**Product**
A bench thermomechanical analyzer with a sample robot. It records how a specimen's length changes with temperature under a set force.

**Who needs it**
Ceramics and materials laboratories that test batches overnight. Loading each hot run by hand wastes the furnace's time.

**Performance**
- Temperature up to 1600 °C, in a controlled atmosphere
- 20 specimens in unattended sequence
- Force on the specimen from 0.1 N lift to 1 N press
- Length change of ±5 mm; readings repeat within 1 µm after a blank run
- Specimens up to 10 mm long by hand, and 2 to 7 mm long in robot runs

**Use and safety**
- The operator's hand needs a steady rest while loading, good for 50 N downwards
- Closing force on a trapped hand below 150 N
- A power cut must drop neither a specimen nor any heavy part
- No heating without cooling water
- Laboratory equipment safety to IEC 61010-1

**Must fit**
- Bench space 950 mm wide, 750 mm deep and 750 mm high, all movements included
- At most 50 kg, for a two-person lift
- 230 V, 10 A socket through an IEC C14 inlet; RJ45 network
- Circulated cooling water at 2 bar, 8 mm hose; three gases by 1/8-inch line
- The laboratories' alumina holders: 12 mm diameter, 12 mm high, 6.2 mm bore, 2 mm floor, with a 1 mm disc on each side of the specimen

**Volume and cost**
- 60 a year
- Factory cost below €15,000, with little money tied up in tooling

**Maker**
An instrument firm with machining, sheet-metal and assembly shops. Suppliers offer castings, mouldings, printed plastics, coatings, ceramics and circuit boards.

The designer's answer:

## What the brief demands of the mechanics

Three demands pull against each other. The length sensor must work at the micrometre level close to a 1600 °C furnace. The robot needs free access to the same specimen. A person must also be able to load it by hand. The largest specimen force is only 1 N, so friction matters more than strength in the measuring guide. The heavy loads are the moving furnace, about 4.7 kg or 46 N, and the operator's 50 N hand.

## Specimen on top, furnace from above

The support and probe point upwards out of a closed cell, and the furnace comes down over them. With a probe hanging from above, hot gas would rise towards the sensor and the robot would have to reach in below it. Lowering the specimen out of a fixed furnace would move the whole cell, with its water hoses and fine wires. Here the cell stands still on four legs and the furnace travels 152 mm.

The furnace's mouth is 23 mm wide and the support 18 mm, which leaves 2.5 mm all round. Taken wholly on its axis, the furnace's weight acts 69 mm from the middle of the 76 × 20 mm aluminium spine, a moment of 3.2 N m. Over the spine's 378 mm this bends the top by less than 0.1 mm.

## A guide without friction

A ball slide with only 0.05 N of friction would spoil half of the smallest force. The probe therefore rides on a parallelogram of two 100 mm links, hinged by copper-beryllium foils 0.1 mm thick. At ±5 mm each foil bends by 0.05 rad over 4 mm. Its stress is 128,000 × 0.05 × 0.05 / 4 = 80 MPa, about a third of the alloy's fatigue strength of some 250 MPa, which suits continuous cycling.

A voice coil sits 73 mm from the hinge. At the end of travel the specimen takes 1 N, and the tare spring and foils about 0.33 N more. The coil must give 1.33 × 100 / 73 = 1.8 N, or 0.26 A at 7.1 N/A. The amplifier can supply 0.6 A.

Probe shaft, sensor mount and support flange are all of 430 stainless steel, so with the height ring down both sides of the measuring loop grow at similar rates. Once raised, the flange is carried by the 40 mm aluminium neck, which grows about 0.5 µm per kelvin more than this steel. The cell's floor is water-cooled. A threaded ring raises the support by up to 10 mm, which brings bare specimens of 0 to 10 mm to mid stroke.

## Holding 1600 °C inside a plastic cover

A dense alumina tube alone contains the specimen's gas. The platinum-rhodium winding and its insulation lie outside it, in air. At 0.2 W/m K, the fibre between 33 and 56 mm diameter passes 2π × 0.2 × 0.065 × 1550 / ln(56/33), about 240 W. With ends, tube and gas I estimate 500 W, against a 900 W heater.

A welded stainless jacket carries water round the fibre. An aluminium base cools the mouth and the lower tube seal. The winding starts 20 mm above that base, to soften the temperature step in the tube.

## Lowering the furnace onto a hand

A size 17 stepper with a Tr8 × 2 screw is rated at 150 N for the 46 N weight. Its thread angle is about 5°, below the friction angle, so the furnace should stay up by itself, but with little margin.

The furnace stands on its nut and is pulled down only through two springs, preloaded to about 30 N each. When it meets a hand or its seal, the springs yield at 46 + 61 = 107 N. A sensor stops the motor at about 115 N. A stop alone would leave the hand held with that force, so the controller must raise the furnace again whenever the springs yield above the seal; the model so far only stops it. It knows the height from the motor's steps, counted down from the top sensor. The height ring lifts the seal too, by up to 10 mm. In hand runs the controller must therefore work out the seal's height from the probe's reading and the specimen's length, which the operator enters.

## Trays that travel, an arm that stays

The arm could ride on a slide along fixed trays. The slide would then carry lift and swivel, and its error would appear at the specimen. Instead the trays move, and the arm's axis is fixed relative to the support. The price is width: at the left end of travel the trays stand 119 mm outside the housing.

- **Trays:** a Tr8 × 8 screw gives 25 N for a table and trays of about half a kilogram.
- **Lift:** a Tr6 × 1 screw gives 40 N for less than 1 kg, and locks itself.
- **Swivel:** 0.3 kg taken wholly at 159 mm, brought to 90°/s in 0.1 s, needs 0.12 N m. The 5:1 belt drive is rated at 0.5 N m. Two 8 × 16 × 5 bearings carry the hollow 8 mm shaft.
- **Gripper:** a spring shuts the jaws with about 2 N, and the motor only opens them. Cam and friction take about 0.02 N m of the rated 0.03 N m.

The column blocks the short way to the support, so the arm swings the long way round, through 286° of its 291° range. V-shaped jaws centre the holder. The support's nest has a lead-in that accepts an error of about 1.3 mm.

## The operator's hand

A nylon rest lies on a bent 10 mm stainless rod, which stands in a pillar on the base plate. The covers carry none of its load. At the far tip 50 N acts 219 mm from the post: 11 N m / 98 mm³ = 112 MPa, below the steel's yield of about 205 MPa. A brass collet clamps the rod, so that the rest can be lowered and swung aside.

## Making sixty a year

Structural pieces are milled from 6061 plate or turned from bar; castings would need patterns and the same finish machining. Panels are cut by laser, and folded where they need flanges. A €30,000 moulding tool spread over one year's 60 covers would add €500 to each, so the price aim rules moulding out. The two front covers, furnace cover and robot housing are printed in ASA filament. Smaller covers are sintered PA12. Only the top cover has a tool, a simple male former, and so has 3° of draft.

Motors, rails, ceramics, transformer and valves are bought.

## Ten lines to a moving furnace

Two energy chains of 38 mm bend radius carry water, gas, heater, earth and sensor lines behind the column. The gripper's leads run through the hollow swivel shaft. Two partitions separate the water hoses from mains parts, and the wet side drains through the base plate. The flow switch, a 70 °C cut-out and the first contact of a stop button lie in the heater relay's coil circuit. The mains switch is at the rear, out of reach of someone whose hand is caught, so the button sits in the right cover's front. Its second contact tells the controller to halt the robot and to send a furnace that is on its way down back up.

## Assembly and service

The robot's foot plate, cell, column and electrics go onto the base plate first, then the furnace and front covers. Support, probe and hand rest follow, then partitions, chains and panels. The robot is built separately, lowered onto its foot plate and plugged in through a hatch. For service, the top cover, hand rest with its knob, support and probe come off first and the robot's cable is drawn back. The left cover then lifts over the ring and comes off forwards, with the furnace in place.

## Check against the brief

**Met by calculation**
- Capacity: 20 holders, and the tray travel reaches every pocket.
- Force, and ±5 mm travel from mid stroke with bare specimens: 0.26 A is needed of 0.6 A.
- Specimen length: 0 to 10 mm by hand. A holder has room for 8 mm between its discs, and the probe reaches down to 1 mm.
- Bench space, 950 × 750 × 750 mm: 712 × 640 × 648 mm with trays parked, about 828 mm wide at full tray travel, and about 652 mm deep while the hand rest swings out.
- Mass: about 40 kg of the 50 kg allowed.
- Supply: 1100 W at 230 V, about 5 A of the socket's 10 A. Inlet, network, water and gas connections are as specified.
- Cooling interlock: loss of flow opens the heater relay.
- Hand rest: 112 MPa with the load at the far tip, which sinks by about 5 mm, half of it from the rod's twist. The collet's grip, estimated at 200 to 350 N, is to be tested.

**Not yet met**
- Steady hand rest: the clamp holds an estimated 1 to 1.7 N m, so 5 to 8 N sideways at the rest's tip can turn it. A catch between rod and pillar must hold the working angle. The pillar lies under the cover, so it has still to be worked out how the operator frees the catch before lowering the rest.
- ±5 mm in robot runs: the robot runs only with the height ring fully down, so specimens in holders don't start at mid stroke. One of 2 mm can shrink by only 1 mm, and one of 7 mm can grow by only 4 mm. The buyer has to say whether that is enough.

**To be tested**
- Power cut: both vertical screws lock and the jaws stay shut. The furnace screw's margin against friction is small, but even a frictionless thread would turn the motor with only 46 N × 2 mm / 2π = 0.015 N m. Steppers of this size usually hold 0.02 to 0.03 N m without current; the bought one is to be tested under vibration.
- 1600 °C, including the alumina tube's thermal stress, estimated near 130 MPa.
- Controlled atmosphere: O-rings close tube, mouth and cell, but their leak rate isn't known yet.
- 1 µm repeatability. The 70 mm shaft alone grows 0.7 µm per kelvin, so the two sides must stay at nearly one temperature. How far they drift apart between blank run and test, with the ring down and raised, has to be worked out first.
- Closing force, expected at 115 N against 150 N.
- IEC 61010-1, with the stop button and the furnace's rise off a trapped hand among the tests. The rise is to be tested with the height ring down and raised. Only the rear switch cuts everything; the stop button leaves the furnace's motor live, so that it can raise the furnace.

**Not costed**
- The €15,000 aim. Printed covers, stock plate and bought drives serve it, but the parts list must be priced before release.

**Open weak spots**
- The raised arm passes only 2 mm below the furnace cover, so the controller lets it rise no more than 14 mm above its parked height there. A holder enters the support with only 1 mm of air below it and 0.8 mm above, so the lift's height must be set with care. The tolerances across these gaps have still to be added up. If they use up the first, the furnace must rise higher, for which the bench height leaves 102 mm; if they use up the others, the probe needs more lift.

The model that follows still lacks the catch. I won't release it until that is in and the furnace rises off a trapped hand.

design.py (build123d, millimetres) builds the pieces and their assembly, and ends with product, the parts list, where each made piece names the folder of its shop programs. Its other words: bodies: what moves as one, the first standing still; joins: how the copies of a body hold; joints: a tree, each at 0 in the pose drawn; stops: copies that meet at the end of a range; loops: pins that close a linkage; couples: gears, screws, belts and cables; followers: pushed along until they touch; springs: their two ends; cables: drawn only; order: each copy with the way it comes from, and how far; show: about six seconds of the product at work; flexes: a piece that bends as the hinge; yearly: how many are made in a year; spec: the ratings, loads, sizes and flows of such a product; drives: what moves each axis; tools: tool points with their payload. Part 1 of 6:

FILE: design.py
"""Thermomechanical analyzer for 1600 deg C with a sample robot for 20 holders."""

import math
from dataclasses import dataclass
from functools import cache

from build123d import *


X, Y, Z = Vector(1, 0, 0), Vector(0, 1, 0), Vector(0, 0, 1)
SEAM = 0.6  # gap between two covers
COVER_WALL, GLUE = 3, 0.08
STEEL_SHEET, PANEL_SHEET, THIN_SHEET, CLAMP_SHEET = 1.21, 1.52, 0.91, 3.04  # stock gauges

# ---- Body
BODY_W, BODY_D, BODY_Z, TOP_Z = 430, 578, 25, 264
BOW_R, LEAN = 3350, 10  # the front is bowed in plan and leans out
BROW = [(-34, 218), (7, 235.5), (62, 247.5), (140, 257.5), (200, 261.5), (262, 263.5)]  # y and z of the top, at mid width
BROW_R, EDGE_R, RIM_R, HOLLOW_R, HOLLOW_RIM_R, NICHE_R, BOSS_R = 10, 2, 1.5, 8, 3, 7, 4  # blends of the covers
SPLIT_X, SPLIT_Y, SKIRT_Z = 218, 242, 212  # seams between the covers
DECK_Z, DECK_BACK, DECK_RIGHT = 231, 122, 196
DECK_PLATE = (6, 190, 10, 117)  # left, right, front, back
GLASS = (230, 408, 10, 162)  # left, right, front, back
GLASS_Z, GLASS_T = 230, 3
STRIP_Z, STRIP_H = 193, 14
NICHE = [(428, 55), (408, 200), (424, 203), (430, 238)]  # plan of the air inlet at the right
NICHE_TOP = [(55, 191), (130, 203.5), (240, 207)]
VENT_L, VENT_H, VENT_Z = 138, 168, 32
TRAY_RECESSES = [(24, 212), (238, 406)]  # in the top cover, left and right edges
RECESS_FRONT, RECESS_BACK, RECESS_DEPTH, TOP_WALL, TOP_DRAFT = 266, 554, 10, 2, 3
BASE_Z, BASE_T, BASE_FRONT, BASE_BACK = 33, 12.7, 12, 570
FLOOR = BASE_Z + BASE_T
FOOT_D, FOOT_H, PAD_T = 48, 22, 2
FEET = [(x, y) for y in (43, 530) for x in (52, BODY_W - 52)]
PANEL_FLANGE, PANEL_L = 19, BASE_BACK - SPLIT_Y - SEAM / 2
BRACKET_W, BRACKET_REACH, BRACKET_DROP = 30, 56, 64
TOP_PEG_D, TOP_PEG_INSET, TOP_PEG_Z = 6, 12, 232  # they hold the top cover's front down
CORD, SEAL_W, SEAL_DEPTH = 2, 2.7, 1.5  # O-rings between faces: squeezed 25%, grooves filled 78%
SEAL_WASHER_T = 1

# ---- Measuring cell
AXIS_X, AXIS_Y = 93, 88  # furnace and support
SPECIMEN_Y = AXIS_Y - 3.5
HOOK, HOOK_LEG = 9, 5.5  # the probe's stem stands this far behind the specimen, and its arch starts this far above its tip
PROBE_Y = SPECIMEN_Y + HOOK
CELL_X, CELL_Y, CELL_Z = 155, 94, 105
CELL_L, CELL_W, CELL_H, CELL_WALL, CELL_SIDE, CELL_CORNER = 230, 100, 88, 9, 13, 10.5
ROOF_T, CELL_FLOOR_T = 11, 16
ROOF_Z, CELL_FLOOR_Z = CELL_Z + CELL_H, CELL_Z - CELL_FLOOR_T
ROOF_SEAL, FLOOR_SEAL, NECK_SEAL = (218, 80, 13.5), (184, 64, 10), 60  # length, width and corner of two cords' middle lines, and a bore
CHANNEL_W, CHANNEL_DEPTH, CHANNEL_PITCH, CHANNEL_PASSES, CHANNEL_END, PORT_OFFSET = 8, 9, 20.5, 8, 84.5, 22
LEG_D, LEGS = 16, [(CELL_X + i * 105, CELL_Y + j * 34) for i in (-1, 1) for j in (-1, 1)]
LEG_PILOT, LEG_SEAT, LEG_SPIGOTS = 10, 4, (3, 2)  # they locate the cell: in the base plate and in its floor
LINK_L, LINK_W, LINK_T, LINK_PITCH = 100, 40, 6, 47
HINGE_X, HINGE_Z, HINGE_GAP = 236, 181, 4  # the upper link's fixed hinge
GUIDE_H = LINK_PITCH + LINK_T
FOIL_T, CLAMP_W, CLAMP_PITCH, FOIL_PIN_PITCH, FOIL_PIN_DEPTH = 0.1, 10, 28, 15, 3.5
CLAMP_OFFSET = (HINGE_GAP + CLAMP_W) / 2
PROBE_STROKE = 5
PROBE_SWING = math.degrees(math.asin(PROBE_STROKE / LINK_L))
COIL_X, POT_Z, POT_D, POT_BORE, POT_H, POT_BASE = AXIS_X + 70, 146, 48, 39.6, 21, 4
MAGNET_D, MAGNET_H, MAGNET_SEAT, POLE_D = 25, 10, 0.6, 26.6  # the magnet is centred in pot and pole
POLE_H = POT_H - POT_BASE + MAGNET_SEAT - MAGNET_H
COIL_BORE, COIL_CORE, COIL_D, COIL_L, FORMER_ROOF = 31, 32.6, 35, 15, (1, 2.5)  # it tilts with its link, and keeps 0.7 to pot and pole
COIL_DROP = HINGE_Z - LINK_T - (POT_Z + POT_H - POLE_H / 2) - COIL_L / 2  # at mid stroke it is centred on the pole, and overhangs it by its travel both ways
POST_SHELF_T, POST_SHELF_TIP, OVERTRAVEL = 6, HINGE_X - LINK_L + 1, 0.5  # a pin in the shelf's tip stops the moving leg both ways
# The tare spring stands free on a boss of the shelf, held by its end coils only, and its 4.9 N carry the linkage.
# The coil gives 8 N/A at mid stroke and 7.1 at its ends, where 1 N takes 0.26 A.
# The adjustment weight calibrates this curve and the spring's against the probe's place.
TARE_D, TARE_WIRE, TARE_COILS, TARE_SEAT, TARE_FREE, TARE_ARM = 9, 0.7, 10, 1, 28.2, 36
TARE_BOSS_D, TARE_BOSS_H = 12, 15
TARE_L = HINGE_Z - LINK_T - POT_Z - TARE_BOSS_H + TARE_SEAT
LVDT_D, LVDT_L, MOUNT_D, MOUNT_H, MOUNT_FLAT = 20, 46, 40, 75, 17
NECK_Z, NECK_D, NECK_H, SLEEVE_D, RING_THREAD = ROOF_Z + ROOF_T - 1, 70, 40, 44, 52
SLEEVE_FIT = SLEEVE_D - 0.05
RING_Z, RING_D, RING_H, RING_FLUTES, RING_GROOVE = 230, 84, 25, 32, 33.5
FLUTE_W, RING_FLUTE_DEPTH, KNOB_FLUTE_DEPTH, PLAIN_BAND = 8, 1.2, 0.7, 3.5
FLANGE_RIM = RING_Z + RING_H + 0.5 - NECK_Z
FLANGE_H, SEAT_D, SEAT_DEPTH, HEIGHT_STROKE, KEY_OFFSET, NOTCH_OFFSET = 61, 30, 8, 10, 17, 13.3
SHAFT_WAY, SLEEVE_SEAL_Z = 8, 13  # the flange lies close round the probe's shaft, and takes heat from it
# The ring switch's ball lies on the lower flank of a notch in the sleeve. It is set to open at 0.1 of rise; the robot passes the nest's rim by 1.
SWITCH_Z, SWITCH_ANGLE, SWITCH_GAP, SWITCH_BALL, SWITCH_STROKE, SWITCH_NOTCH = 19.5, 45, 0.4, 3, 0.6, 5
SOCKET_D, SOCKET_DEPTH, PLUG_PIN_PITCH, PLUG_PIN_L = 6, 12, 3, 5  # the support's thermocouple plugs into the flange
SUPPORT_Z, SUPPORT_D, SUPPORT_WALL, SUPPORT_TOP, PLATFORM_Z = NECK_Z + FLANGE_H - SEAT_DEPTH, 18, 1, 341, 322
PROBE_TIP_Z = PLATFORM_Z + HEIGHT_STROKE  # the alumina support is for specimens of 0 to 10: the ring brings each to mid stroke
NEST_DEPTH, NEST_LEAD, SUPPORT_BAFFLES = 1.2, 0.9, (14, 24, 34, 44)  # the nest's lead-in centres a holder from 1.3 off
SHAFT_L, PROBE_D, FERRULE_D, FERRULE_GRIP, PROBE_SOCKET, COUPLING_H = 61, 3, 4, 8, 12, 4  # the coupling magnet holds 3.6 N
SHAFT_D, SPIGOT_D, SPIGOT_L, SHAFT_FLAT, KEY_W, KEY_L = 6, 5, 9, 6.35, 2, 5  # a flat clocks the shaft, and its keyway the probe
CHIMNEY_D, CHIMNEY_SEAT, CHIMNEY_BORE, CHIMNEY_H, CAP_D = 38, 34, 26, 23, 30

# ---- Column and furnace; the furnace's own sizes count from the underside of its base
FURNACE_Z, FURNACE_STROKE = 416, 152
FURNACE_D, FURNACE_CHIN_D, FURNACE_CHIN_H, FURNACE_SEAM, SEAM_TILT = 156, 124, 23, 175, 9
CROWN = [(-80, 205), (0, 221), (142, 232)]  # y and z of the cap's top
INSERT_D, INSERT_W, INSERT_L, INSERT_BLEND, WELL_D, WELL_Z, WELL_R, WELL_KNOB, WELL_KNOB_H = 60, 48, 82, 10, 54, 203, 12, 18, 18
SHROUD_W, SHROUD_FRONT, SHROUD_BACK, SHROUD_STEP, SHROUD_TOP, SHROUD_CHIN, SHROUD_FOOT = 104, 58, 140, 106, 224, -23, -160
COLUMN_W, COLUMN_D, COLUMN_Z, COLUMN_TOP = 92, 46, 235, 424
SPINE_Y, SPINE_W, SPINE_T = 147, 76, 20
FURNACE_RAIL_Z, FURNACE_RAIL_L, FURNACE_CARRIAGES = 272, 300, (300, 395)
PLATE_Y, PLATE_Z, PLATE_W, PLATE_T = SPINE_Y + SPINE_T + 16, 264, 60, 12
FURNACE_SCREW_Y, LUG_W, LUG_T, LUG_WING_T, SHELF_W, SHELF_Z, SHELF_T = 210, 48, 14, 6, 44, 95, 8
# The furnace's ten lines roll in two energy chains, left and right of screw and shelf, and are tied to the combs of their end links.
# With the furnace shut, the shroud's foot stands inside their bend, 11 from the links, and the bend 11 above the base plate.
CHAIN_W, CHAIN_H, CHAIN_BORE, CHAIN_R, CHAIN_L, CHAIN_OFFSET = 22.5, 15, (16, 10.3), 38, 200, 38
END_L, END_HOLE, END_PITCH, END_COMB, FIXED_END_Z, BRACKET_SHEET = 20, 13, 8, 8, 180, 1.9
MOVING_END_Z = PLATE_Z + LUG_T - END_L
CHAIN_FRONT = PLATE_Y + PLATE_T + LUG_WING_T
CHAIN_BACK, CHAIN_SPAN = CHAIN_FRONT + 2 * CHAIN_R + CHAIN_H, 2 * CHAIN_OFFSET + CHAIN_W
# The furnace stands on its nut, and is drawn down through two springs. Its sensor stops the motor when they give: at 115 N, on the seal or on a hand.
GIVE, GIVE_D, GIVE_WIRE, GIVE_COILS, GIVE_L, GIVE_FREE = 4, 7, 1, 9, 17, 23
FURNACE_BASE_D, FURNACE_BASE_T, BRIDGE_T, JACKET_PILOT = 108, 14, 14, 2
MOUTH_D, BASE_FLAT = 23, 46  # the mouth clears the support by 2.5 and a holder by 2
BASE_WATER_Y, BASE_WATER_Z, BASE_GAS_Z = -23, 6.2, 5  # each elbow's barb swings past its neighbour by 2.4 as it is screwed in
# 11 of fibre round the winding lose 250 W at 1600 deg C; with tube, ends and gas the furnace holds on about 500 W of its 900.
JACKET_D, JACKET_CORE, JACKET_WAIST, JACKET_BORE, JACKET_L, JACKET_END, JACKET_BOLTS = 84, 78, 61, 56, 150, 12, 34.5
BRIDGE_Z = FURNACE_BASE_T + JACKET_L
# The dense tube alone holds the specimen's gas. It is sealed in base and plug; winding, control thermocouple and fibre lie outside it, in air.
# The winding is closest at its ends, and starts well above the cooled seat, so that the fall in temperature doesn't crack the tube.
TUBE_D, TUBE_BORE, TUBE_Z, TUBE_L, TUBE_ROOM, WINDING_D, HEATER_Z, HEATER_L = 29, 25, 8, 176, 3, 33, 40, 65  # it grows by 1.4 into its room
TUBE_SEAT, TUBE_SEAL_Z, BASE_BOSS = TUBE_D + 0.2, (10.5, 180.5), 6  # the close seats cool its ground ends to 220 and 180 deg C at the O-rings
GLAND_DEPTH, GLAND_W = 1.6, 2.65  # O-rings round a shaft: squeezed 20%
BAFFLE_T, BAFFLE_PITCH, BAFFLE_DROP, BAFFLES, BAFFLE_STEM = 2, 8, 58, 5, 12
PLUG_SPIGOT, PLUG_SPIGOT_L, PLUG_D, PLUG_H, PLUG_BOLTS, PLUG_EAR_W, PLUG_EAR_T = 34, 10, 37, 16, 22.5, 12, 3
OUTLET_BORE, OUTLET_STEM, OUTLET_STEM_TOP, OUTLET_HOSE, OUTLET_TOP, OUTLET_SEAL, OUTLET_SEAL_Z = 5, 12, 207.5, 8, 217.5, 8.5, 205  # a tail for 8 mm hose, under the knob
# Both cold ends of the heater and the thermocouple rise in alumina sleeves. These slide in the bridge, and open beside the plug with 17 free above them.
LEAD_R, LEAD_ANGLES, LEAD_D, LEAD_OUT, LEAD_BEND, LEAD_FOOT, LEAD_FOOT_H = 23, (170, 125, 45), 4, 5, 11, 2.5, 10
LEAD_Z = HEATER_Z + HEATER_L - LEAD_FOOT_H
INSULATION_SPLIT = LEAD_Z - 0.5
BLOCK_X, BLOCK_Y, BLOCK_SIZE, BLOCK_PITCH = 17, 78, (22, 20, 18), 11  # terminal blocks on the bridge
BASE_SEAL, BASE_SEAL_DEPTH = 36.3, 1.75  # bore and depth of the groove for the O-ring that shuts on the flange
CUTOUT_Y = 52  # the thermal cut-out on the bridge, which the jacket keeps under 55 deg C
CUTOUT_CAP = 17  # cap's brim
CUTOUT_CAP_H = 4.5  # top of the cap's collar
CUTOUT_BODY = 15  # body diameter
CUTOUT_BODY_H = 11  # top of the body
CUTOUT_TOP = 20  # top of the tabs
CUTOUT_TAB = 6.3  # tab width
CUTOUT_TAB_T = 0.8  # tab thickness
CUTOUT_PITCH = 24  # between the screws
CUTOUT_HOLE = 3.4  # screw hole
CUTOUT_LONG = 32  # length over the bracket
WATER_PORTS = [(300, 42), (150, 146)]  # angle and height on the jacket

# ---- Robot
ROBOT_LEFT, ROBOT_LEG, ROBOT_RIGHT, ROBOT_BACK, OVERHANG_Z = -277, -83, -1, 182, 192
ROBOT_SEAM = [(-56, 286), (-25, 294.5), (45, 299.5), (200, 303)]  # y and z, before the bow
LID_BROW = [(-49.6, 306), (-38, 314.5), (-22, 319.5), (10, 323)]
ROBOT_DECK_Z, LID_BACK = 323, 50
ROOF_RELIEF = 1.2  # lid and deck stand this far off the upright, so that only the lid's lug places them sideways
HOOD, HOOD_Z = (-236, -30, 93, 168), 350
BIN = (-228, -72, 102, 121)
BIN_DEPTH, BIN_WELL_X, BIN_WELL_DEPTH = 24, -130, 96  # the well at its left takes 20 holders
BARRIER_Z, BARRIER_SETBACK = 345.5, 2.6  # the light barrier looks across the bin's mouth
LAMP = (-261, -234, 299)  # left, right, top
PREPARATION = (-132, 34)
SWIVEL_X, SWIVEL_Y = -57, 137
REACH, PARK = round(math.hypot(AXIS_X - SWIVEL_X, SPECIMEN_Y - SWIVEL_Y), 1), 55  # the arm points this many degrees from +x
HATCH, HATCH_RIM = (-150, 30, 172, 58), 16  # under the overhang: left, front, back and bottom
FOOT_PLATE, FOOT_PLATE_T = (-76, 36, 36, 172), 12.7  # left, right, and front and back of its tongue
UPRIGHT_X, UPRIGHT_T, UPRIGHT_Y, UPRIGHT_W, UPRIGHT_TOP = -12, 8, 104, 148, 316
# Two cheeks make a channel of the upright, and stand on the foot plate's end: the robot's weight moves the gripper by 0.02, and a lean of 100 N loads no screw past 600 N.
CHEEK_T, CHEEK_TOE, CHEEK_HEAD, CHEEK_HEEL, CHEEK_TOP = 10, 58, 26, 24, 300
UPRIGHT_Z = FLOOR + FOOT_PLATE_T
BEAM_L, BEAM_T, BEAM_H, BEAM_Y, BEAM_Z = 220, 8, 45, 57, 255
TRAY_RAIL_Z, TRAY_SCREW_Z, SLIDER_X, SLIDER_L, SLIDER_T = 285, 250, -52, 24, 8
SLIDER_HEAD, SLIDER_HEAD_H, TABLE_DOWEL_PITCH = 8, 18, 25
TRAY_RANGE, BUFFER_L, END_PLATE_T = (-160, 20), 8, 6
TRAY_X, TRAY_L, TRAY_W, TRAY_H, TRAY_FLOOR, TAB_L = -133, 194, 16, 9, 2, 6
ROWS = [(64, 326), (82, 336)]  # y and underside of each tray
TRAY_Y = ROWS[1][0]
HOLDER_D, HOLDER_H, HOLDER_PITCH, HOLDERS_A_TRAY, PEG_OFFSET = 12, 12, 18, 10, 92
TABLE_Z = ROBOT_DECK_Z + 1
LIFT_RANGE, LIFT_RAIL_Z, LIFT_RAIL_L, LIFT_CARRIAGE_Z = (-10, 30), 271, 80, 261
LIFT_Z, LIFT_T, LIFT_SCREW_X, LIFT_SCREW_Y, LIFT_SHELF_Z, LIFT_SHELF_T = 240, 8, -33, 108, 190, 6
SPINDLE_D, SPINDLE_BORE, SPINDLE_Z, SPINDLE_TOP = 8, 4, 220, 376
FLAT_L, FLAT_DEPTH, COLLAR_FLAT, NOTCH_W, NOTCH_L = 9, 0.5, 6.35, 3, 8  # on the spindle
HUB_H, HUB_PILOT, BEARING_D, BEARING_W = 42, 4, 16, 5
BEARING_SEAT = BEARING_D - 0.01
BELT_PITCH, BELT_W, BELT_C, BIG_TEETH, SMALL_TEETH, PULLEY_Z = 2, 6, 47.6, 80, 16, 229  # GT2, 200 long
BELT_SET = 1  # the motor slides so far each way to tension it
ARM_Z, ARM_W, ARM_BOW, ARM_TAIL = 365, 24, 163, 30  # the arm's sizes count from its underside on the swivel axis
ARM_TOP = [(-45, 13), (-2, 13), (34, 26), (130, 32), (190, 32)]
ARM_UNDER = [(-45, 0), (10, 0), (38, 15), (130, 22), (190, 22)]
ARM_BLEND, ARM_CHANNEL_W, ARM_CHANNEL = 30, 7, [(5, 26, 10.5), (22, 48, 17), (44, 128, 24)]  # cable channel: from, to, roof
GRIPPER_W, GRIPPER_H, GRIPPER_BACK, JAW_T, JAW_ROOM, CAM_T = 38, 31, 14, 3, 1.55, 2.66  # body and cover guide the jaws within 0.05
GRIPPER_FACE = JAW_ROOM + PANEL_SHEET
GRIPPER_PITCH, REACH_SET = 24, 1.5  # its screws slide so far each way in the arm: the reach is set with a holder in the nest
JAW_X, JAW_Z, JAW_L, JAW_TAIL, CAM_Z, CAM_D, CAM_LIFT, GRIP_MOTOR_Y = 8, -14, 36, 8, -25, 8, 0.9, -5
SPRING_D, SPRING_WIRE, SPRING_COILS, SPRING_L, SPRING_FREE = 5.5, 0.6, 9, 2 * JAW_X - 3, 20
JAW_BITE, CAM_PIN_R, CAM_TURN = 0.7, 3.1, 90  # an empty jaw shuts 0.7 past a holder's side, and opens by 3
JAW_V, JAW_PAD_W, JAW_PAD_H, JAW_TIP_T = 130, 7, 5, 1.6  # the V of each jaw centres a holder
KNUCKLE_D, KNUCKLE_NECK, JAW_FORK_W = 3, 2, 6  # one tooth gears the jaws together, and centres a holder within 0.05
GRIP_MOTOR_L = 30  # with its encoder

# ---- Hand rest and terminal
POST_X, POST_Y, POST_Z, POST_SWING, POST_DROP = 175, 179, 260.5, 60, 36  # further round, the terminal is in the way
PILLAR_D, PILLAR_H, PILLAR_BORE, SOCKET_L = 25, POST_Z - FLOOR, 12, 18
ROD_D, ROD_Z, ROD_FOOT, ROD_BEND, ROD_SPLAY = 10, 328, 226, 12, 3
ROD_CURVE_R, ROD_CURVE_STEP, ROD_CURVE_COUNT = 96.5, 28, 4  # the rod runs on under the rest, and carries it
ROD_STOP_Z, WINDOW_W, WINDOW_FLOOR, WINDOW_R = 232, 12.6, 3, 3.5  # a screw's head in the pillar's window ends the rod's swing and travel
REST_INNER, REST_OUTER, REST_LOW, REST_HIGH, REST_ENDS = 82, 111, 319, 338, (204, 214, 342, 338)
REST_LIP_Z, REST_LIP_W = 5.5, 10.5  # the groove's inner lip ends this high, where it is still 1.6 thick
REST_EASE, REST_EASE_ARC = 3, 16  # the inside of the left tip is eased, so that it swings past the shut furnace
KNOB_D, KNOB_H, KNOB_FLUTES, KNOB_GAP, SOCKET_H = 32, 14, 16, 0.6, 8.2
COLLET_D, COLLET_L, COLLET_LAND, COLLET_TAPER, COLLET_SLIT, COLLET_TOP = 15, 8, 0.6, 12, 1.6, SOCKET_H + 1
STALK_X, STALK_Y, STALK_Z, STALK_D, STALK_TOP, FORK_GAP, FORK_W, FORK_DEPTH = 314, 226, 274, 18, 335, 8, 14, 29
STALK_GRIP, RIB_T = 30, 3  # its boss and ribs under the cover
TILT_Z, TILT, TILT_RANGE, TILT_PIN, FORK_FLAT_L = 328, 38, (-8, 22), 9, 21
TERMINAL_W, TERMINAL_H, TERMINAL_R, TERMINAL_Y, TERMINAL_BACK, TERMINAL_FACE, BEZEL_T = 186, 120, 8, 2, 16, 32, 3
SCREEN_W, SCREEN_H, SCREEN_X, SCREEN_Y = 146, 80, -1, 4
TERMINAL_WALL, LIGHT_T, LIGHT_END = 2.4, 2, TERMINAL_Y - TERMINAL_H / 2 + TERMINAL_R + 2  # the status light runs along the lower edge
SENSOR_WINDOW, BEZEL_DOTS = (82, 38, 6, 32), [(-52, 52), (52, 52)]  # places and size on the bezel
# A wave of the hand opens and shuts the furnace. The sensor looks through the window, whose black acrylic passes infrared.
GESTURE_BOARD, GESTURE_OPTICS, GESTURE_OFFSET, GESTURE_ROOM = (9, 16), (3, 8, 1.8), 2, 0.3  # its optics stand off the board's middle, and in a hole of the bezel

# ---- Electrics
BOARD_T, STANDOFF_L, BOARD_INSET, BOARD_CORNER = 1.6, 10, 5, 2
MAIN_BOARD, ANALOGUE_BOARD, ROBOT_BOARD = (160, 100), (90, 100), (120, 80)
MAIN_PLUGS = {"supply": (-60, 42), "relay": (-42, 42), "heater": (-28, 42), "valves": (-10, 42), "fan": (8, 42), "flow switch": (23, 42), "network": (50, 34),
              "furnace motor": (-60, -42), "low sensor": (-42, -42), "high sensor": (-26, -42), "robot": (-8, -42), "terminal": (14, -42), "ring switch": (31, -42), "analogue": (48, -42), "stop button": (64, -42)}
ANALOGUE_PLUGS = {"cell": (-18, -42), "thermocouple": (-24, 42), "main": (14, 42)}
ROBOT_PLUGS = {"tray motor": (36, 32), "lift motor": (10, 32), "swivel motor": (-16, 32), "gripper": (-39, 32), "barrier": (-45, -20), "main": (42, -32), "lamp": (24, -32),
               "tray sensor": (6, -32), "lift sensor": (-14, -32), "swivel sensor": (-34, -32)}
PIN_PITCH = 2.5  # JST XH and XA
TRANSFORMER_D, TRANSFORMER_H = 160, 70
CONTROLLER_H, RELAY_H, FUSE_H, FLOW_SWITCH_H, FLOW_BARB_Y, FLOW_BARB_Z = 45, 36, 28, 30, 36, 20
# Two partitions, bedded on sealant, keep the hoses from the mains parts; the wet side drains through the base plate.
PARTITION_X, PARTITION_Y, PARTITION_H, PARTITION_FLANGE, SIDE_PARTITION_L, FRONT_PARTITION_L = 60, 312, 190, 18, 254, 125
DRAIN_D, DRAINS = 12, [(28, 345), (28, 475), (100, 265), (30, 200)]
GROMMET_HOLE, GROMMET_BORE, GROMMET_RIM = 16, 12, 21
FAN_S, FAN_T, FAN_PITCH = 80, 25, 71.5
STOP_TURN, STOP_Z, STOP_D, STOP_L, STOP_SUNK, STOP_WALL = 2.5, 120, 16, 28, 0.2, 2.5  # the stop button stands so many degrees round the front's bow, between two flat seats
PITCHES = {1.6: 0.35, 2: 0.4, 2.5: 0.45, 3: 0.5, 4: 0.7, 5: 0.8, 6: 1, 8: 1.25}
CLEARANCE = {1.6: 1.8, 2: 2.4, 2.2: 2.6, 2.5: 2.9, 2.9: 3.4, 3: 3.4, 4: 4.5, 5: 5.5, 6: 6.6, 8: 9}
HEADS = {  # diameter and height
    "ISO4762": {1.6: (3, 1.6), 2: (3.8, 2), 2.5: (4.5, 2.5), 3: (5.5, 3), 4: (7, 4), 5: (8.5, 5), 6: (10, 6), 8: (13, 8)},
    "ISO7380": {3: (5.7, 1.65), 4: (7.6, 2.2)}, "ISO10642": {3: (6.72, 1.86), 4: (8.96, 2.48)}, "TAPPING": {2.2: (4.2, 1.8), 2.9: (5.5, 2.4)},
    "ISO4026": {3: (3, 0), 4: (4, 0)}}
KEYS = {1.6: 1.5, 2: 1.5, 2.2: 1.5, 2.5: 2, 2.9: 2, 3: 2.5, 4: 3, 5: 4, 6: 5, 8: 6}
NUTS = {3: (5.5, 2.4), 4: (7, 3.2), 5: (8, 2.7), 10: (16, 5), 12: (18, 6), 16: (19, 4), 20: (30, 10)}  # across flats, height
NEMA = {17: (42.3, 31, 3), 14: (35, 26, 3), 11: (28, 23, 2.5)}  # side, hole pitch, thread
DIAMOND_LANDS, DIAMOND_WAIST, DIAMOND_UNDER = {4: 0.8, 6: 1}, 0.6, 0.01  # a diamond pin's head: its lands, its width in diameters, and how far it lies under size
RAILS = {  # rail height, hole pitch; carriage height, width, length, hole pitch along and across
    12: (8, 25, 13, 27, 34.7, 15, 20), 15: (10, 40, 16, 32, 42.1, 20, 25)}
G18, G18_PITCH = 9.728, 0.907  # G1/8 pipe thread


def polar(radius, angle):
    return radius * math.cos(math.radians(angle)), radius * math.sin(math.radians(angle))


def facing(way, points, x_dir=None):
    """A place at each point, with its z along the way."""
    return [Location(Plane(tuple(p), x_dir=x_dir, z_dir=way)) for p in points]


def corners(dx, dy, z=0):
    return [Pos(i * dx / 2, j * dy / 2, z) for i in (-1, 1) for j in (-1, 1)]


def within(frame, places):
    return [frame * place for place in places]


def ring_of(radius, angles, z=0):
    return [(*polar(radius, a), z) for a in angles]


def rail_holes(size, length):
    pitch = RAILS[size][1]
    count = int((length - 10) // pitch) + 1
    return [(k - (count - 1) / 2) * pitch for k in range(count)]


def channel(half, tip, web):
    return [(half, tip), (half, web), (-half, web), (-half, tip)]


# ---- Inner faces of the folded sheets
SHROUD_SECTION = channel(SHROUD_W / 2 - PANEL_SHEET, SHROUD_FRONT, SHROUD_BACK - PANEL_SHEET)
COLUMN_SECTION = channel(THIN_SHEET - COLUMN_W / 2, COLUMN_D - THIN_SHEET, 0)
PANEL_SECTION = [(x, y) for y, x in channel(STEEL_SHEET - PANEL_L / 2, -PANEL_FLANGE, 0)]
BRACKET_SECTION = [(-STEEL_SHEET, -BRACKET_DROP), (-STEEL_SHEET, -STEEL_SHEET), (-BRACKET_REACH, -STEEL_SHEET)]
PARTITION_SECTION = [(-PARTITION_FLANGE, PANEL_SHEET), (0, PANEL_SHEET), (0, PARTITION_H)]
CHAIN_BRACKET_SECTION = [(-PARTITION_FLANGE, BRACKET_SHEET), (0, BRACKET_SHEET), (0, FIXED_END_Z + END_L - FLOOR)]
HATCH_SECTION = [(ROBOT_LEG - STEEL_SHEET, HATCH[3]), (ROBOT_LEG - STEEL_SHEET, OVERHANG_Z - STEEL_SHEET), (HATCH[0], OVERHANG_Z - STEEL_SHEET)]

# ---- Where the pieces stand
FLIP = Rot(180, 0, 0)
LEFT_PANEL_AT = Pos(COVER_WALL, BASE_BACK - PANEL_L / 2, BODY_Z) * Rot(0, 0, 180)
RIGHT_PANEL_AT = Pos(BODY_W - COVER_WALL, BASE_BACK - PANEL_L / 2, BODY_Z)
REAR_AT = Location(Plane((BODY_W / 2, BASE_BACK, BODY_Z), x_dir=-X, z_dir=Y))
BASE_AT = Pos(0, 0, BASE_Z)
TOP_AT = Pos(BODY_W / 2, (SPLIT_Y + SEAM / 2 + BODY_D) / 2, SKIRT_Z)
TOP_PEGS_AT = facing(Y, [(x, SPLIT_Y - SEAM / 2, TOP_PEG_Z) for x in (TOP_PEG_INSET, BODY_W - TOP_PEG_INSET)])
BRACKETS_AT = [Pos(sum(recess) / 2, BASE_BACK + PANEL_SHEET + STEEL_SHEET, TOP_Z - RECESS_DEPTH - TOP_WALL) for recess in TRAY_RECESSES]
VENT_WAY = (Vector(NICHE[1]) - Vector(NICHE[0])).normalized()
VENT_AT = Location(Plane((Vector(NICHE[0]) + Vector(NICHE[1])) / 2 + Z * VENT_Z + VENT_WAY.cross(Z) * GLUE, x_dir=VENT_WAY, z_dir=VENT_WAY.cross(Z)))
CELL_AT, ROOF_AT, CELL_FLOOR_AT = (Pos(CELL_X, CELL_Y, z) for z in (CELL_Z, ROOF_Z, CELL_FLOOR_Z))
GUIDE_AT = Pos(HINGE_X, PROBE_Y, HINGE_Z)
LOWER_LINK_AT = GUIDE_AT * Pos(0, 0, -GUIDE_H) * FLIP
MOVING_LEG_AT = GUIDE_AT * Pos(-LINK_L, 0, 0)
FOILS_AT = [link * Pos(x, 0, 0) for link in (GUIDE_AT, LOWER_LINK_AT) for x in (0, -LINK_L)]
CLAMPS_AT = [foil * Pos(x, 0, FOIL_T) for foil in FOILS_AT for x in (CLAMP_OFFSET, -CLAMP_OFFSET)]
POT_AT, COIL_AT = Pos(COIL_X, PROBE_Y, POT_Z), Pos(COIL_X, PROBE_Y, HINGE_Z - LINK_T)
TARE_AT = Pos(HINGE_X - TARE_ARM, PROBE_Y, POT_Z + TARE_BOSS_H)
MOUNT_AT, NECK_AT, RING_AT = Pos(AXIS_X, PROBE_Y, ROOF_Z), Pos(AXIS_X, AXIS_Y, NECK_Z), Pos(AXIS_X, AXIS_Y, RING_Z)
PROBE_SHAFT_AT, CHIMNEY_AT = Pos(AXIS_X, PROBE_Y, HINGE_Z), Pos(COIL_X, PROBE_Y, ROOF_Z + ROOF_T)
KEY_AT = NECK_AT * Pos(0, -KEY_OFFSET, 0) * FLIP
SWITCH_AT = NECK_AT * facing((*polar(-1, SWITCH_ANGLE), 0), ring_of(SLEEVE_FIT / 2 + SWITCH_GAP, [SWITCH_ANGLE], SWITCH_Z))[0]
BALL_AT = SWITCH_AT * Pos(0, 0, SWITCH_GAP + SWITCH_STROKE - SWITCH_BALL / 2)
SOCKET_AT = Pos(AXIS_X, SPECIMEN_Y, SUPPORT_Z)
ACCESS_AT = facing(-X, [(CELL_X - CELL_L / 2, PROBE_Y, HINGE_Z - SPIGOT_L / 2)])[0]  # a key reaches the probe shaft's set screw through it
CELL_PORTS = [Pos(CELL_X - CHANNEL_END, CELL_Y + j * PORT_OFFSET, CELL_FLOOR_Z) * Rot(0, 0, turn) * FLIP for j, turn in ((-1, 155), (1, 190))]
GLAND_AT, GAS_PORT_AT = facing(Y, [(x, CELL_Y + CELL_W / 2, 160) for x in (212, 240)])
FURNACE_AT = Pos(AXIS_X, AXIS_Y, FURNACE_Z)
JACKET_AT, BRIDGE_AT = FURNACE_AT * Pos(0, 0, FURNACE_BASE_T), FURNACE_AT * Pos(0, 0, BRIDGE_Z)
TUBE_AT, PLUG_AT = FURNACE_AT * Pos(0, 0, TUBE_Z), BRIDGE_AT * Pos(0, 0, BRIDGE_T)
LEAD_WAYS = [polar(LEAD_R, angle) for angle in LEAD_ANGLES]
CUTOUT_AT = BRIDGE_AT * Pos(0, CUTOUT_Y, BRIDGE_T)
BLOCKS_AT = [BRIDGE_AT * Pos(i * BLOCK_X, BLOCK_Y, BRIDGE_T) for i in (-1, 1)]
ELBOWS_AT = [FURNACE_AT * facing((*polar(1, a), 0), [(*polar(JACKET_D / 2, a), z)], barb)[0] for (a, z), barb in zip(WATER_PORTS, (polar(1, WATER_PORTS[0][0] - 90), Z))]
*BASE_ELBOWS_AT, GAS_ELBOW_AT = (FURNACE_AT * facing(X * i, [(i * BASE_FLAT, y, z)], Z)[0]
                                 for i, y, z in ((1, BASE_WATER_Y, BASE_WATER_Z), (-1, BASE_WATER_Y, BASE_WATER_Z), (1, 0, BASE_GAS_Z)))
SPINE_AT, COLUMN_AT = Pos(AXIS_X, SPINE_Y, FLOOR), Pos(AXIS_X, SPINE_Y, COLUMN_Z)
FURNACE_RAIL_AT, *FURNACE_CARRIAGES_AT = facing(Y, [(AXIS_X, SPINE_Y + SPINE_T, z) for z in (FURNACE_RAIL_Z, *FURNACE_CARRIAGES)], Z)
PLATE_AT, LUG_AT, SHELF_AT = Pos(AXIS_X, PLATE_Y, PLATE_Z), Pos(AXIS_X, FURNACE_SCREW_Y, PLATE_Z), Pos(AXIS_X, FURNACE_SCREW_Y, SHELF_Z)
FURNACE_NUT_AT = LUG_AT * FLIP * Rot(0, 0, 90)
GIVE_AT = [LUG_AT * Pos(0, y, LUG_T) for y in (-8, 8)]
CHAIN_ENDS_AT = [Pos(AXIS_X + i * CHAIN_OFFSET, y, z) * Rot(0, 0, turn) for y, z, turn in ((CHAIN_FRONT, MOVING_END_Z, 0), (CHAIN_BACK, FIXED_END_Z, 180)) for i in (-1, 1)]
CHAIN_BRACKET_AT = Pos(AXIS_X + CHAIN_SPAN / 2, CHAIN_BACK, FLOOR) * Rot(0, 0, 90)
END_FLOOR = (CHAIN_H - CHAIN_BORE[1]) / 2
SHROUD_INSIDE = AXIS_Y + SHROUD_BACK - PANEL_SHEET
FOOT_PLATE_AT, UPRIGHT_AT = Pos(0, UPRIGHT_Y, FLOOR), Pos(UPRIGHT_X, UPRIGHT_Y, UPRIGHT_Z)
CHEEK_YS = [UPRIGHT_Y + j * (UPRIGHT_W - CHEEK_T) / 2 for j in (-1, 1)]
CHEEKS_AT = [Pos(UPRIGHT_X, y, UPRIGHT_Z) for y in CHEEK_YS]
BEAM_AT, END_PLATE_AT = Pos(UPRIGHT_X, BEAM_Y, BEAM_Z), Pos(UPRIGHT_X - BEAM_L, TRAY_Y, TRAY_SCREW_Z)
TRAY_RAIL_AT, TRAY_CARRIAGE_AT = facing(Y, [(x, BEAM_Y + BEAM_T, TRAY_RAIL_Z) for x in (UPRIGHT_X - BEAM_L / 2, SLIDER_X)], X)
TRAY_MOTOR_AT, TRAY_BEARING_AT = facing(X, [(x, TRAY_Y, TRAY_SCREW_Z) for x in (UPRIGHT_X - BEAM_L - END_PLATE_T, UPRIGHT_X)], Y)
SLIDER_AT, TABLE_AT = Pos(SLIDER_X, TRAY_Y, TRAY_SCREW_Z), Pos(TRAY_X, TRAY_Y, TABLE_Z)
TRAY_NUT_AT = facing(-X, [(SLIDER_X - SLIDER_L / 2, TRAY_Y, TRAY_SCREW_Z)], Y)[0] * Rot(0, 0, 45)
BUFFERS_AT = [*facing(X, [(UPRIGHT_X - BEAM_L, TRAY_Y + 1, 293)]), *facing(-X, [(UPRIGHT_X, TRAY_Y + 1, 293)])]
TRAYS_AT = [Pos(TRAY_X, y, z) for y, z in ROWS]
POCKETS = [(k - (HOLDERS_A_TRAY - 1) / 2) * HOLDER_PITCH for k in range(HOLDERS_A_TRAY)]
HOLDERS_AT = [tray * Pos(x, 0, TRAY_FLOOR) for tray in TRAYS_AT for x in POCKETS]
LIFT_RAIL_AT, LIFT_CARRIAGE_AT = facing(-X, [(UPRIGHT_X, SWIVEL_Y, z) for z in (LIFT_RAIL_Z, LIFT_CARRIAGE_Z)], Z)
LIFT_AT, LIFT_SHELF_AT = Pos(SWIVEL_X, SWIVEL_Y, LIFT_Z), Pos(LIFT_SCREW_X, LIFT_SCREW_Y, LIFT_SHELF_Z)
LIFT_NUT_AT = Pos(LIFT_SCREW_X, LIFT_SCREW_Y, LIFT_Z) * FLIP * Rot(0, 0, 45)
HUB_AT = LIFT_AT * Pos(0, 0, LIFT_T - HUB_PILOT)
SWIVEL_BEARINGS_AT = [HUB_AT, HUB_AT * Pos(0, 0, HUB_H - BEARING_W)]
SWIVEL_MOTOR_AT = LIFT_AT * Pos(-BELT_C, 0, LIFT_T) * FLIP
BIG_PULLEY_AT = Pos(SWIVEL_X, SWIVEL_Y, PULLEY_Z) * Rot(0, 0, 180)
SMALL_PULLEY_AT = Pos(SWIVEL_X - BELT_C, SWIVEL_Y, PULLEY_Z + 9) * FLIP
COLLAR_AT = HUB_AT * Pos(0, 0, HUB_H + 0.5) * Rot(0, 0, 180)
ARM_AT = Pos(SWIVEL_X, SWIVEL_Y, ARM_Z) * Rot(0, 0, PARK)
GRIPPER_AT = ARM_AT * Pos(REACH, 0, ARM_UNDER[-1][1])
JAWS_AT = [GRIPPER_AT * Rot(0, 0, turn) * Pos(JAW_X, 0, JAW_Z) for turn in (0, 180)]
GRIP_MOTOR_AT = GRIPPER_AT * facing(Y, [(0, GRIP_MOTOR_Y, CAM_Z)], X)[0]
JAW_PINS_AT = within(GRIPPER_AT, facing(Y, [(x, -9, JAW_Z) for x in (JAW_X, -JAW_X)]))
CAM_AT = GRIP_MOTOR_AT * Pos(0, 0, -GRIP_MOTOR_Y - CAM_T / 2)
BIN_Y = (BIN[2] + BIN[3]) / 2
BIN_X = SWIVEL_X - math.sqrt(REACH**2 - (SWIVEL_Y - BIN_Y) ** 2)  # where the gripper crosses the bin
BARRIER_AT = [facing(Y * i, [(BIN_X, y - i * BARRIER_SETBACK, BARRIER_Z)], Z)[0] for i, y in ((1, BIN[2]), (-1, BIN[3]))]
LAMP_AT = facing(-Y, [((LAMP[0] + LAMP[1]) / 2, -4, LAMP[2] - 5)])[0]
POST_AT = Pos(POST_X, POST_Y, POST_Z) * Rot(0, 0, ROD_SPLAY - 90)
PILLAR_AT, REST_AT = Pos(POST_X, POST_Y, FLOOR), Pos(AXIS_X, AXIS_Y, REST_LOW)
STALK_AT, TERMINAL_AT = Pos(STALK_X, STALK_Y, STALK_Z), Pos(STALK_X, STALK_Y, TILT_Z) * Rot(TILT, 0, 0)
GESTURE_AT = TERMINAL_AT * Pos(*SENSOR_WINDOW[:2], TERMINAL_FACE - BEZEL_T)
TRANSFORMER_AT, SUPPLY_AT, SSR_AT, RELAY_AT, VALVES_AT, FUSE_AT, FLOW_SWITCH_AT = (
    Pos(x, y, FLOOR) for x, y in ((145, 420), (310, 490), (270, 405), (350, 400), (125, 516), (102, 325), (23, 400)))
SIDE_PARTITION_AT = Pos(PARTITION_X, PARTITION_Y + PANEL_SHEET + 0.2, FLOOR)
FRONT_PARTITION_AT = Pos(PARTITION_X + FRONT_PARTITION_L, PARTITION_Y, FLOOR) * Rot(0, 0, 90)
GROMMET_AT = facing(Y, [(78, PARTITION_Y, 221)], X)[0]
MAIN_BOARD_AT, ANALOGUE_BOARD_AT = (Pos(x, y, FLOOR + STANDOFF_L) for x, y in ((300, 305), (345, 100)))
ROBOT_BOARD_AT = facing(-X, [(UPRIGHT_X - STANDOFF_L, UPRIGHT_Y, 105)], -Y)[0]
FAN_AT, INLET_AT, NETWORK_AT = (REAR_AT * Pos(x, y, z) for x, y, z in ((-115, 120, 0), (-5, 85, PANEL_SHEET), (-5, 150, PANEL_SHEET)))
WATER_INLETS_AT = [REAR_AT * Pos(175, y, PANEL_SHEET) for y in (130, 95)]
GAS_INLETS_AT = [REAR_AT * Pos(x, 80, PANEL_SHEET) for x in (115, 90, 65)]
EARTH_AT, BOND_AT, TAG_T = Pos(215, 530, FLOOR), Pos(197, 285, FLOOR), 0.8
BOND_TAGS_AT = [BOND_AT * Pos(0, 0, k * TAG_T) * Rot(0, 0, turn) for k, turn in enumerate((300, 215, 90, 160))]
STUDS_AT = [*[panel * facing(Y, [(-10, -PANEL_L / 2, 90)], -Z)[0] for panel in (RIGHT_PANEL_AT, LEFT_PANEL_AT)], REAR_AT * facing(-Z, [(35, 70, PANEL_SHEET)], -Y)[0]]
EARTH_TAGS_AT = [*[stud * Pos(0, 0, t) for stud, t in zip(STUDS_AT, (STEEL_SHEET, STEEL_SHEET, PANEL_SHEET))], *facing(Y, [(AXIS_X - 23, PLATE_Y + PLATE_T, 345)], -Z)]
ROBOT_CABLE_WAY = facing(X, [(0, 24, 80)])[0]
SENSOR_L, SENSOR_PITCH = 24, 0.5
NUT_SENSOR_AT, FURNACE_SENSOR_AT = LUG_AT * Pos(*polar(9, -30), 0.3) * FLIP, facing(-Y, [(AXIS_X + 23, SPINE_Y + SPINE_T + 4, 325)])[0]
TRAY_SENSOR_AT = facing(X, [(UPRIGHT_X - BEAM_L + 6, TRAY_Y, 280)])[0]
LIFT_SENSOR_AT = facing(X, [(UPRIGHT_X - 2, SWIVEL_Y + 20, LIFT_CARRIAGE_Z)])[0]
SWIVEL_SENSOR_AT = facing(-Z, [(SWIVEL_X - 24, SWIVEL_Y, LIFT_Z - 1)])[0]
SENSOR_NUTS_AT = [NUT_SENSOR_AT * Pos(0, 0, 0.3 - LUG_T) * FLIP, FURNACE_SENSOR_AT * Pos(0, 0, -12), TRAY_SENSOR_AT * Pos(0, 0, -12) * FLIP,
                  LIFT_SENSOR_AT * Pos(0, 0, -18) * FLIP, SWIVEL_SENSOR_AT * Pos(0, 0, -9) * FLIP, SWITCH_AT * Pos(0, 0, (SLEEVE_FIT - NECK_D) / 2 + SWITCH_GAP) * FLIP]
BOARD_HOLES = {size: corners(size[0] - 2 * BOARD_INSET, size[1] - 2 * BOARD_INSET) for size in (MAIN_BOARD, ANALOGUE_BOARD, ROBOT_BOARD)}
BASE_STANDOFFS_AT = [*within(MAIN_BOARD_AT, BOARD_HOLES[MAIN_BOARD]), *within(ANALOGUE_BOARD_AT, BOARD_HOLES[ANALOGUE_BOARD])]
ROBOT_STANDOFFS_AT = within(ROBOT_BOARD_AT, BOARD_HOLES[ROBOT_BOARD])


# Set screws, screws in moving parts and the rod's socket go in with thread-locking adhesive, fittings with thread sealant; no join names these
@dataclass
class Screws:
    name: str
    standard: str
    d: float
    length: float
    places: list

    @property
    def names(self):
        return [f"{self.name}-{k + 1}" for k in range(len(self.places))]

    @property
    def bought(self):
        if self.standard == DIAMOND:
            return f"diamond locating pin {self.d} x {self.length}, round shank to press in, relieved head"
        return f"{self.standard} {'' if self.standard in ('TAPPING', 'ISO2338') else 'M'}{self.d}x{self.length}"

    def copies(self):
        pin = {DOWEL: make_dowel, DIAMOND: make_diamond_pin}.get(self.standard)
        shape = pin(self.d, self.length) if pin else make_screw(self.standard, self.d, self.length)
        return [place * shape for place in self.places]


def locating_pair(name, d, length, round_at, diamond_at):
    """A dowel places the piece and a diamond pin clocks it. That is pressed in with its lands across the line between them, and takes up 0.11 of their distance."""
    line = Vector(diamond_at) - Vector(round_at)
    return Screws(f"{name} dowel", DOWEL, d, length, facing(Z, [round_at])), Screws(f"{name} diamond pin", DIAMOND, d, length, facing(Z, [diamond_at], line))


def motor_screws(name, motor, size, length, plate):
    return Screws(name, "ISO4762", NEMA[size][2], length, within(motor, corners(NEMA[size][1], NEMA[size][1], plate)))


def rail_screws(name, rail, size, length):
    return Screws(name, "ISO4762", 3, 8 if size == 12 else 12, [rail * Pos(x, 0, RAILS[size][0] - 4.5) for x in rail_holes(size, length)])


def carriage_screws(name, carriages, size, length):
    return Screws(name, "ISO4762", 3, length, [carriage * c for carriage in carriages for c in corners(*RAILS[size][5:], RAILS[size][2] + length - 3)])


def nut_screws(name, nut, d, length, radius, count, flange):
    return Screws(name, "ISO4762", d, length, [nut * Pos(*polar(radius, k * 360 / count), flange) for k in range(count)])


CAP, BUTTON, SUNK, GRUB, TAPPING, DOWEL, DIAMOND = "ISO4762", "ISO7380", "ISO10642", "ISO4026", "TAPPING", "ISO2338", "diamond"
EDGE_Z = BASE_Z + BASE_T / 2

CELL_RIM = [(CELL_X + x, CELL_Y + j * (CELL_W / 2 - 5)) for x in (-93, -24, 32, 93) for j in (-1, 1)]
LEFT_COVER_SCREWS = Screws("Left cover screw", CAP, 4, 20, facing(-Z, [(x, y, BASE_Z) for x, y in ((14, 22), (200, 22), (14, 228))]))
RIGHT_COVER_SCREWS = Screws("Right cover screw", CAP, 4, 20, facing(-Z, [(x, y, BASE_Z) for x, y in ((236, 22), (390, 226))]))
SIDE_SCREW = Screws("Side screw", BUTTON, 4, 12, facing(X, [(BODY_W, 31, EDGE_Z)]))
RIGHT_PANEL_SCREWS, LEFT_PANEL_SCREWS = (
    Screws(name, BUTTON, 4, 10, within(panel, facing(X, [(STEEL_SHEET, y, EDGE_Z - BODY_Z) for y in (-112, 112)])))
    for name, panel in (("Right panel screw", RIGHT_PANEL_AT), ("Left panel screw", LEFT_PANEL_AT)))
REAR_BASE_SCREWS = Screws("Rear base screw", BUTTON, 4, 10, [REAR_AT * Pos(x, EDGE_Z - BODY_Z, PANEL_SHEET) for x in (-130, 0, 130)])
REAR_SIDE_SCREWS = Screws("Rear side screw", BUTTON, 4, 6, [REAR_AT * Pos(x, y, PANEL_SHEET) for x in (-201, 201) for y in (60, 165)])
TOP_SCREWS = Screws("Top cover screw", BUTTON, 4, 6, within(Pos(0, 0, 10 - BRACKET_DROP), facing(Y, [b.position for b in BRACKETS_AT])))
LEG_SCREWS = Screws("Leg screw", CAP, 6, 25, facing(-Z, [(x, y, BASE_Z) for x, y in LEGS]))
ROOF_SCREWS = Screws("Roof screw", CAP, 4, 16, facing(Z, [(x, y, ROOF_Z + ROOF_T - 4) for x, y in CELL_RIM]))
CELL_FLOOR_SCREWS = Screws("Cell floor screw", CAP, 4, 25, facing(-Z, [(x, y, CELL_FLOOR_Z) for x, y in CELL_RIM]))
POST_SCREWS = Screws("Post screw", CAP, 4, 12, facing(-Z, [(HINGE_X + 18, PROBE_Y + y, CELL_Z + 4.2) for y in (-6, 6)]))
POST_DOWELS = Screws("Post dowel", DOWEL, 4, 10, facing(Z, [(HINGE_X + 18, PROBE_Y + y, CELL_Z + CELL_WALL - 5) for y in (-15.5, 15.5)]))
ROOF_DOWELS, CELL_FLOOR_DOWELS = (Screws(name, DOWEL, 4, 10, facing(Z * i, [(CELL_X + j * 61, CELL_Y + i * j * (CELL_W / 2 - 5), z - 6 * i) for j in (-1, 1)]))
                                  for name, i, z in (("Roof dowel", 1, ROOF_Z), ("Cell floor dowel", -1, CELL_Z)))
POST_PINS, UPPER_LINK_PINS, LOWER_LINK_PINS, LEG_PINS = (
    Screws(f"{name} foil pin", DOWEL, 2.5, 6, [CLAMPS_AT[k] * Pos(0, j * FOIL_PIN_PITCH / 2, -FOIL_T - FOIL_PIN_DEPTH) for k in clamps for j in (-1, 1)])
    for name, clamps in (("Post", (0, 4)), ("Upper link", (1, 2)), ("Lower link", (5, 6)), ("Leg", (3, 7))))
CLAMP_SCREWS = [Screws(f"{name} clamp screw", CAP, 3, 8, [clamp * Pos(0, y, CLAMP_SHEET) for y in (-CLAMP_PITCH / 2, CLAMP_PITCH / 2)])
                for name, clamp in zip(("Post upper", "Upper link root", "Upper link tip", "Leg upper", "Post lower", "Lower link root", "Lower link tip", "Leg lower"), CLAMPS_AT)]
POT_SCREWS = Screws("Pot screw", SUNK, 3, 10, within(POT_AT, facing(-Z, ring_of(15.5, (90, 270), -POST_SHELF_T))))
PROBE_STOP = Screws("Probe stop pin", DOWEL, 3, 20, facing(-X, [(POST_SHELF_TIP + 10, PROBE_Y, POT_Z - POST_SHELF_T / 2)]))
SHAFT_SCREW = Screws("Shaft set screw", GRUB, 3, 4, facing(-X, [(AXIS_X - SPIGOT_D / 2 + FLAT_DEPTH - 4, PROBE_Y, ACCESS_AT.position.Z)]))
MOUNT_SCREWS = Screws("Mount screw", CAP, 3, 12, within(MOUNT_AT, facing(Z, ring_of(16.5, (90, 205, 310), 6))))
LVDT_SCREW = Screws("Sensor set screw", GRUB, 3, 4, within(MOUNT_AT, facing(-X, [(-LVDT_D / 2 - 4, 0, -52)])))
NECK_SCREWS = Screws("Neck screw", CAP, 4, 14, within(NECK_AT, facing(-Z, ring_of(26.5, (0, 180, 235, 305), ROOF_Z + 4.5 - NECK_Z))))
RING_SCREWS = Screws("Ring set screw", GRUB, 4, 8, [NECK_AT * facing((*polar(1, a), 0), ring_of(40.8, [a], RING_GROOVE))[0] for a in (90, 180)])
NOTCH_PIN = Screws("Support key pin", DOWEL, 2, 12, facing(Z, [(AXIS_X - NOTCH_OFFSET, AXIS_Y, SUPPORT_Z - 5)]))
SPINE_SCREWS = Screws("Spine screw", CAP, 6, 25, facing(-Z, [(AXIS_X + x, SPINE_Y + SPINE_T / 2, BASE_Z) for x in (-28, 0, 28)]))
SPINE_DOWEL, SPINE_DIAMOND = locating_pair("Spine", 6, 20, *[(AXIS_X + x, SPINE_Y + SPINE_T / 2, FLOOR - 10) for x in (-14, 14)])
FURNACE_STOP = Screws("Furnace stop pin", DOWEL, 4, 20, facing(Y, [(AXIS_X + 12, SPINE_Y + SPINE_T - 10, FURNACE_CARRIAGES[1] + RAILS[15][4] / 2 + 2)]))
SHELF_SCREWS = Screws("Shelf screw", CAP, 4, 25, facing(-Y, [(AXIS_X + x, SPINE_Y + 4.5, SHELF_Z + SHELF_T / 2) for x in (-15, 0, 15)]))
COLUMN_SCREWS = Screws("Column cover screw", BUTTON, 3, 6, facing(-Y, [(AXIS_X + x, SPINE_Y - THIN_SHEET, z) for x in (-26, 26) for z in (COLUMN_Z + 8, COLUMN_TOP - 7)]))
FURNACE_RAIL_SCREWS = rail_screws("Furnace rail screw", FURNACE_RAIL_AT, 15, FURNACE_RAIL_L)
FURNACE_CARRIAGE_SCREWS = carriage_screws("Furnace carriage screw", FURNACE_CARRIAGES_AT, 15, 12)
FURNACE_MOTOR_SCREWS = motor_screws("Furnace motor screw", SHELF_AT, 17, 8, SHELF_T - 3.5)
FURNACE_NUT_SCREWS = nut_screws("Furnace nut screw", FURNACE_NUT_AT, 3, 40, 8, 2, 3.5)
LUG_SCREWS = Screws("Lug screw", CAP, 4, 35, facing(Y, [(AXIS_X + x, SHROUD_INSIDE - 5, PLATE_Z + LUG_T / 2) for x in (-17, 17)]))
MOVING_END_SCREWS, FIXED_END_SCREWS = (
    Screws(f"{name} end screw", SUNK, 3, length, [end * place for end in ends for place in facing(Y, [(i * END_PITCH / 2, END_FLOOR, END_HOLE) for i in (-1, 1)])])
    for name, length, ends in (("Moving", 8, CHAIN_ENDS_AT[:2]), ("Fixed", 10, CHAIN_ENDS_AT[2:])))
CHAIN_BRACKET_SCREWS = Screws("Chain bracket screw", CAP, 4, 12, facing(Z, [(AXIS_X + x, CHAIN_BACK - 10, FLOOR + BRACKET_SHEET) for x in (-20, 20)]))
BRIDGE_SCREWS = Screws("Bridge screw", CAP, 6, 25, facing(Z, [(AXIS_X + x, PLATE_Y + PLATE_T / 2, FURNACE_Z + BRIDGE_Z + BRIDGE_T) for x in (-21, 0, 21)]))
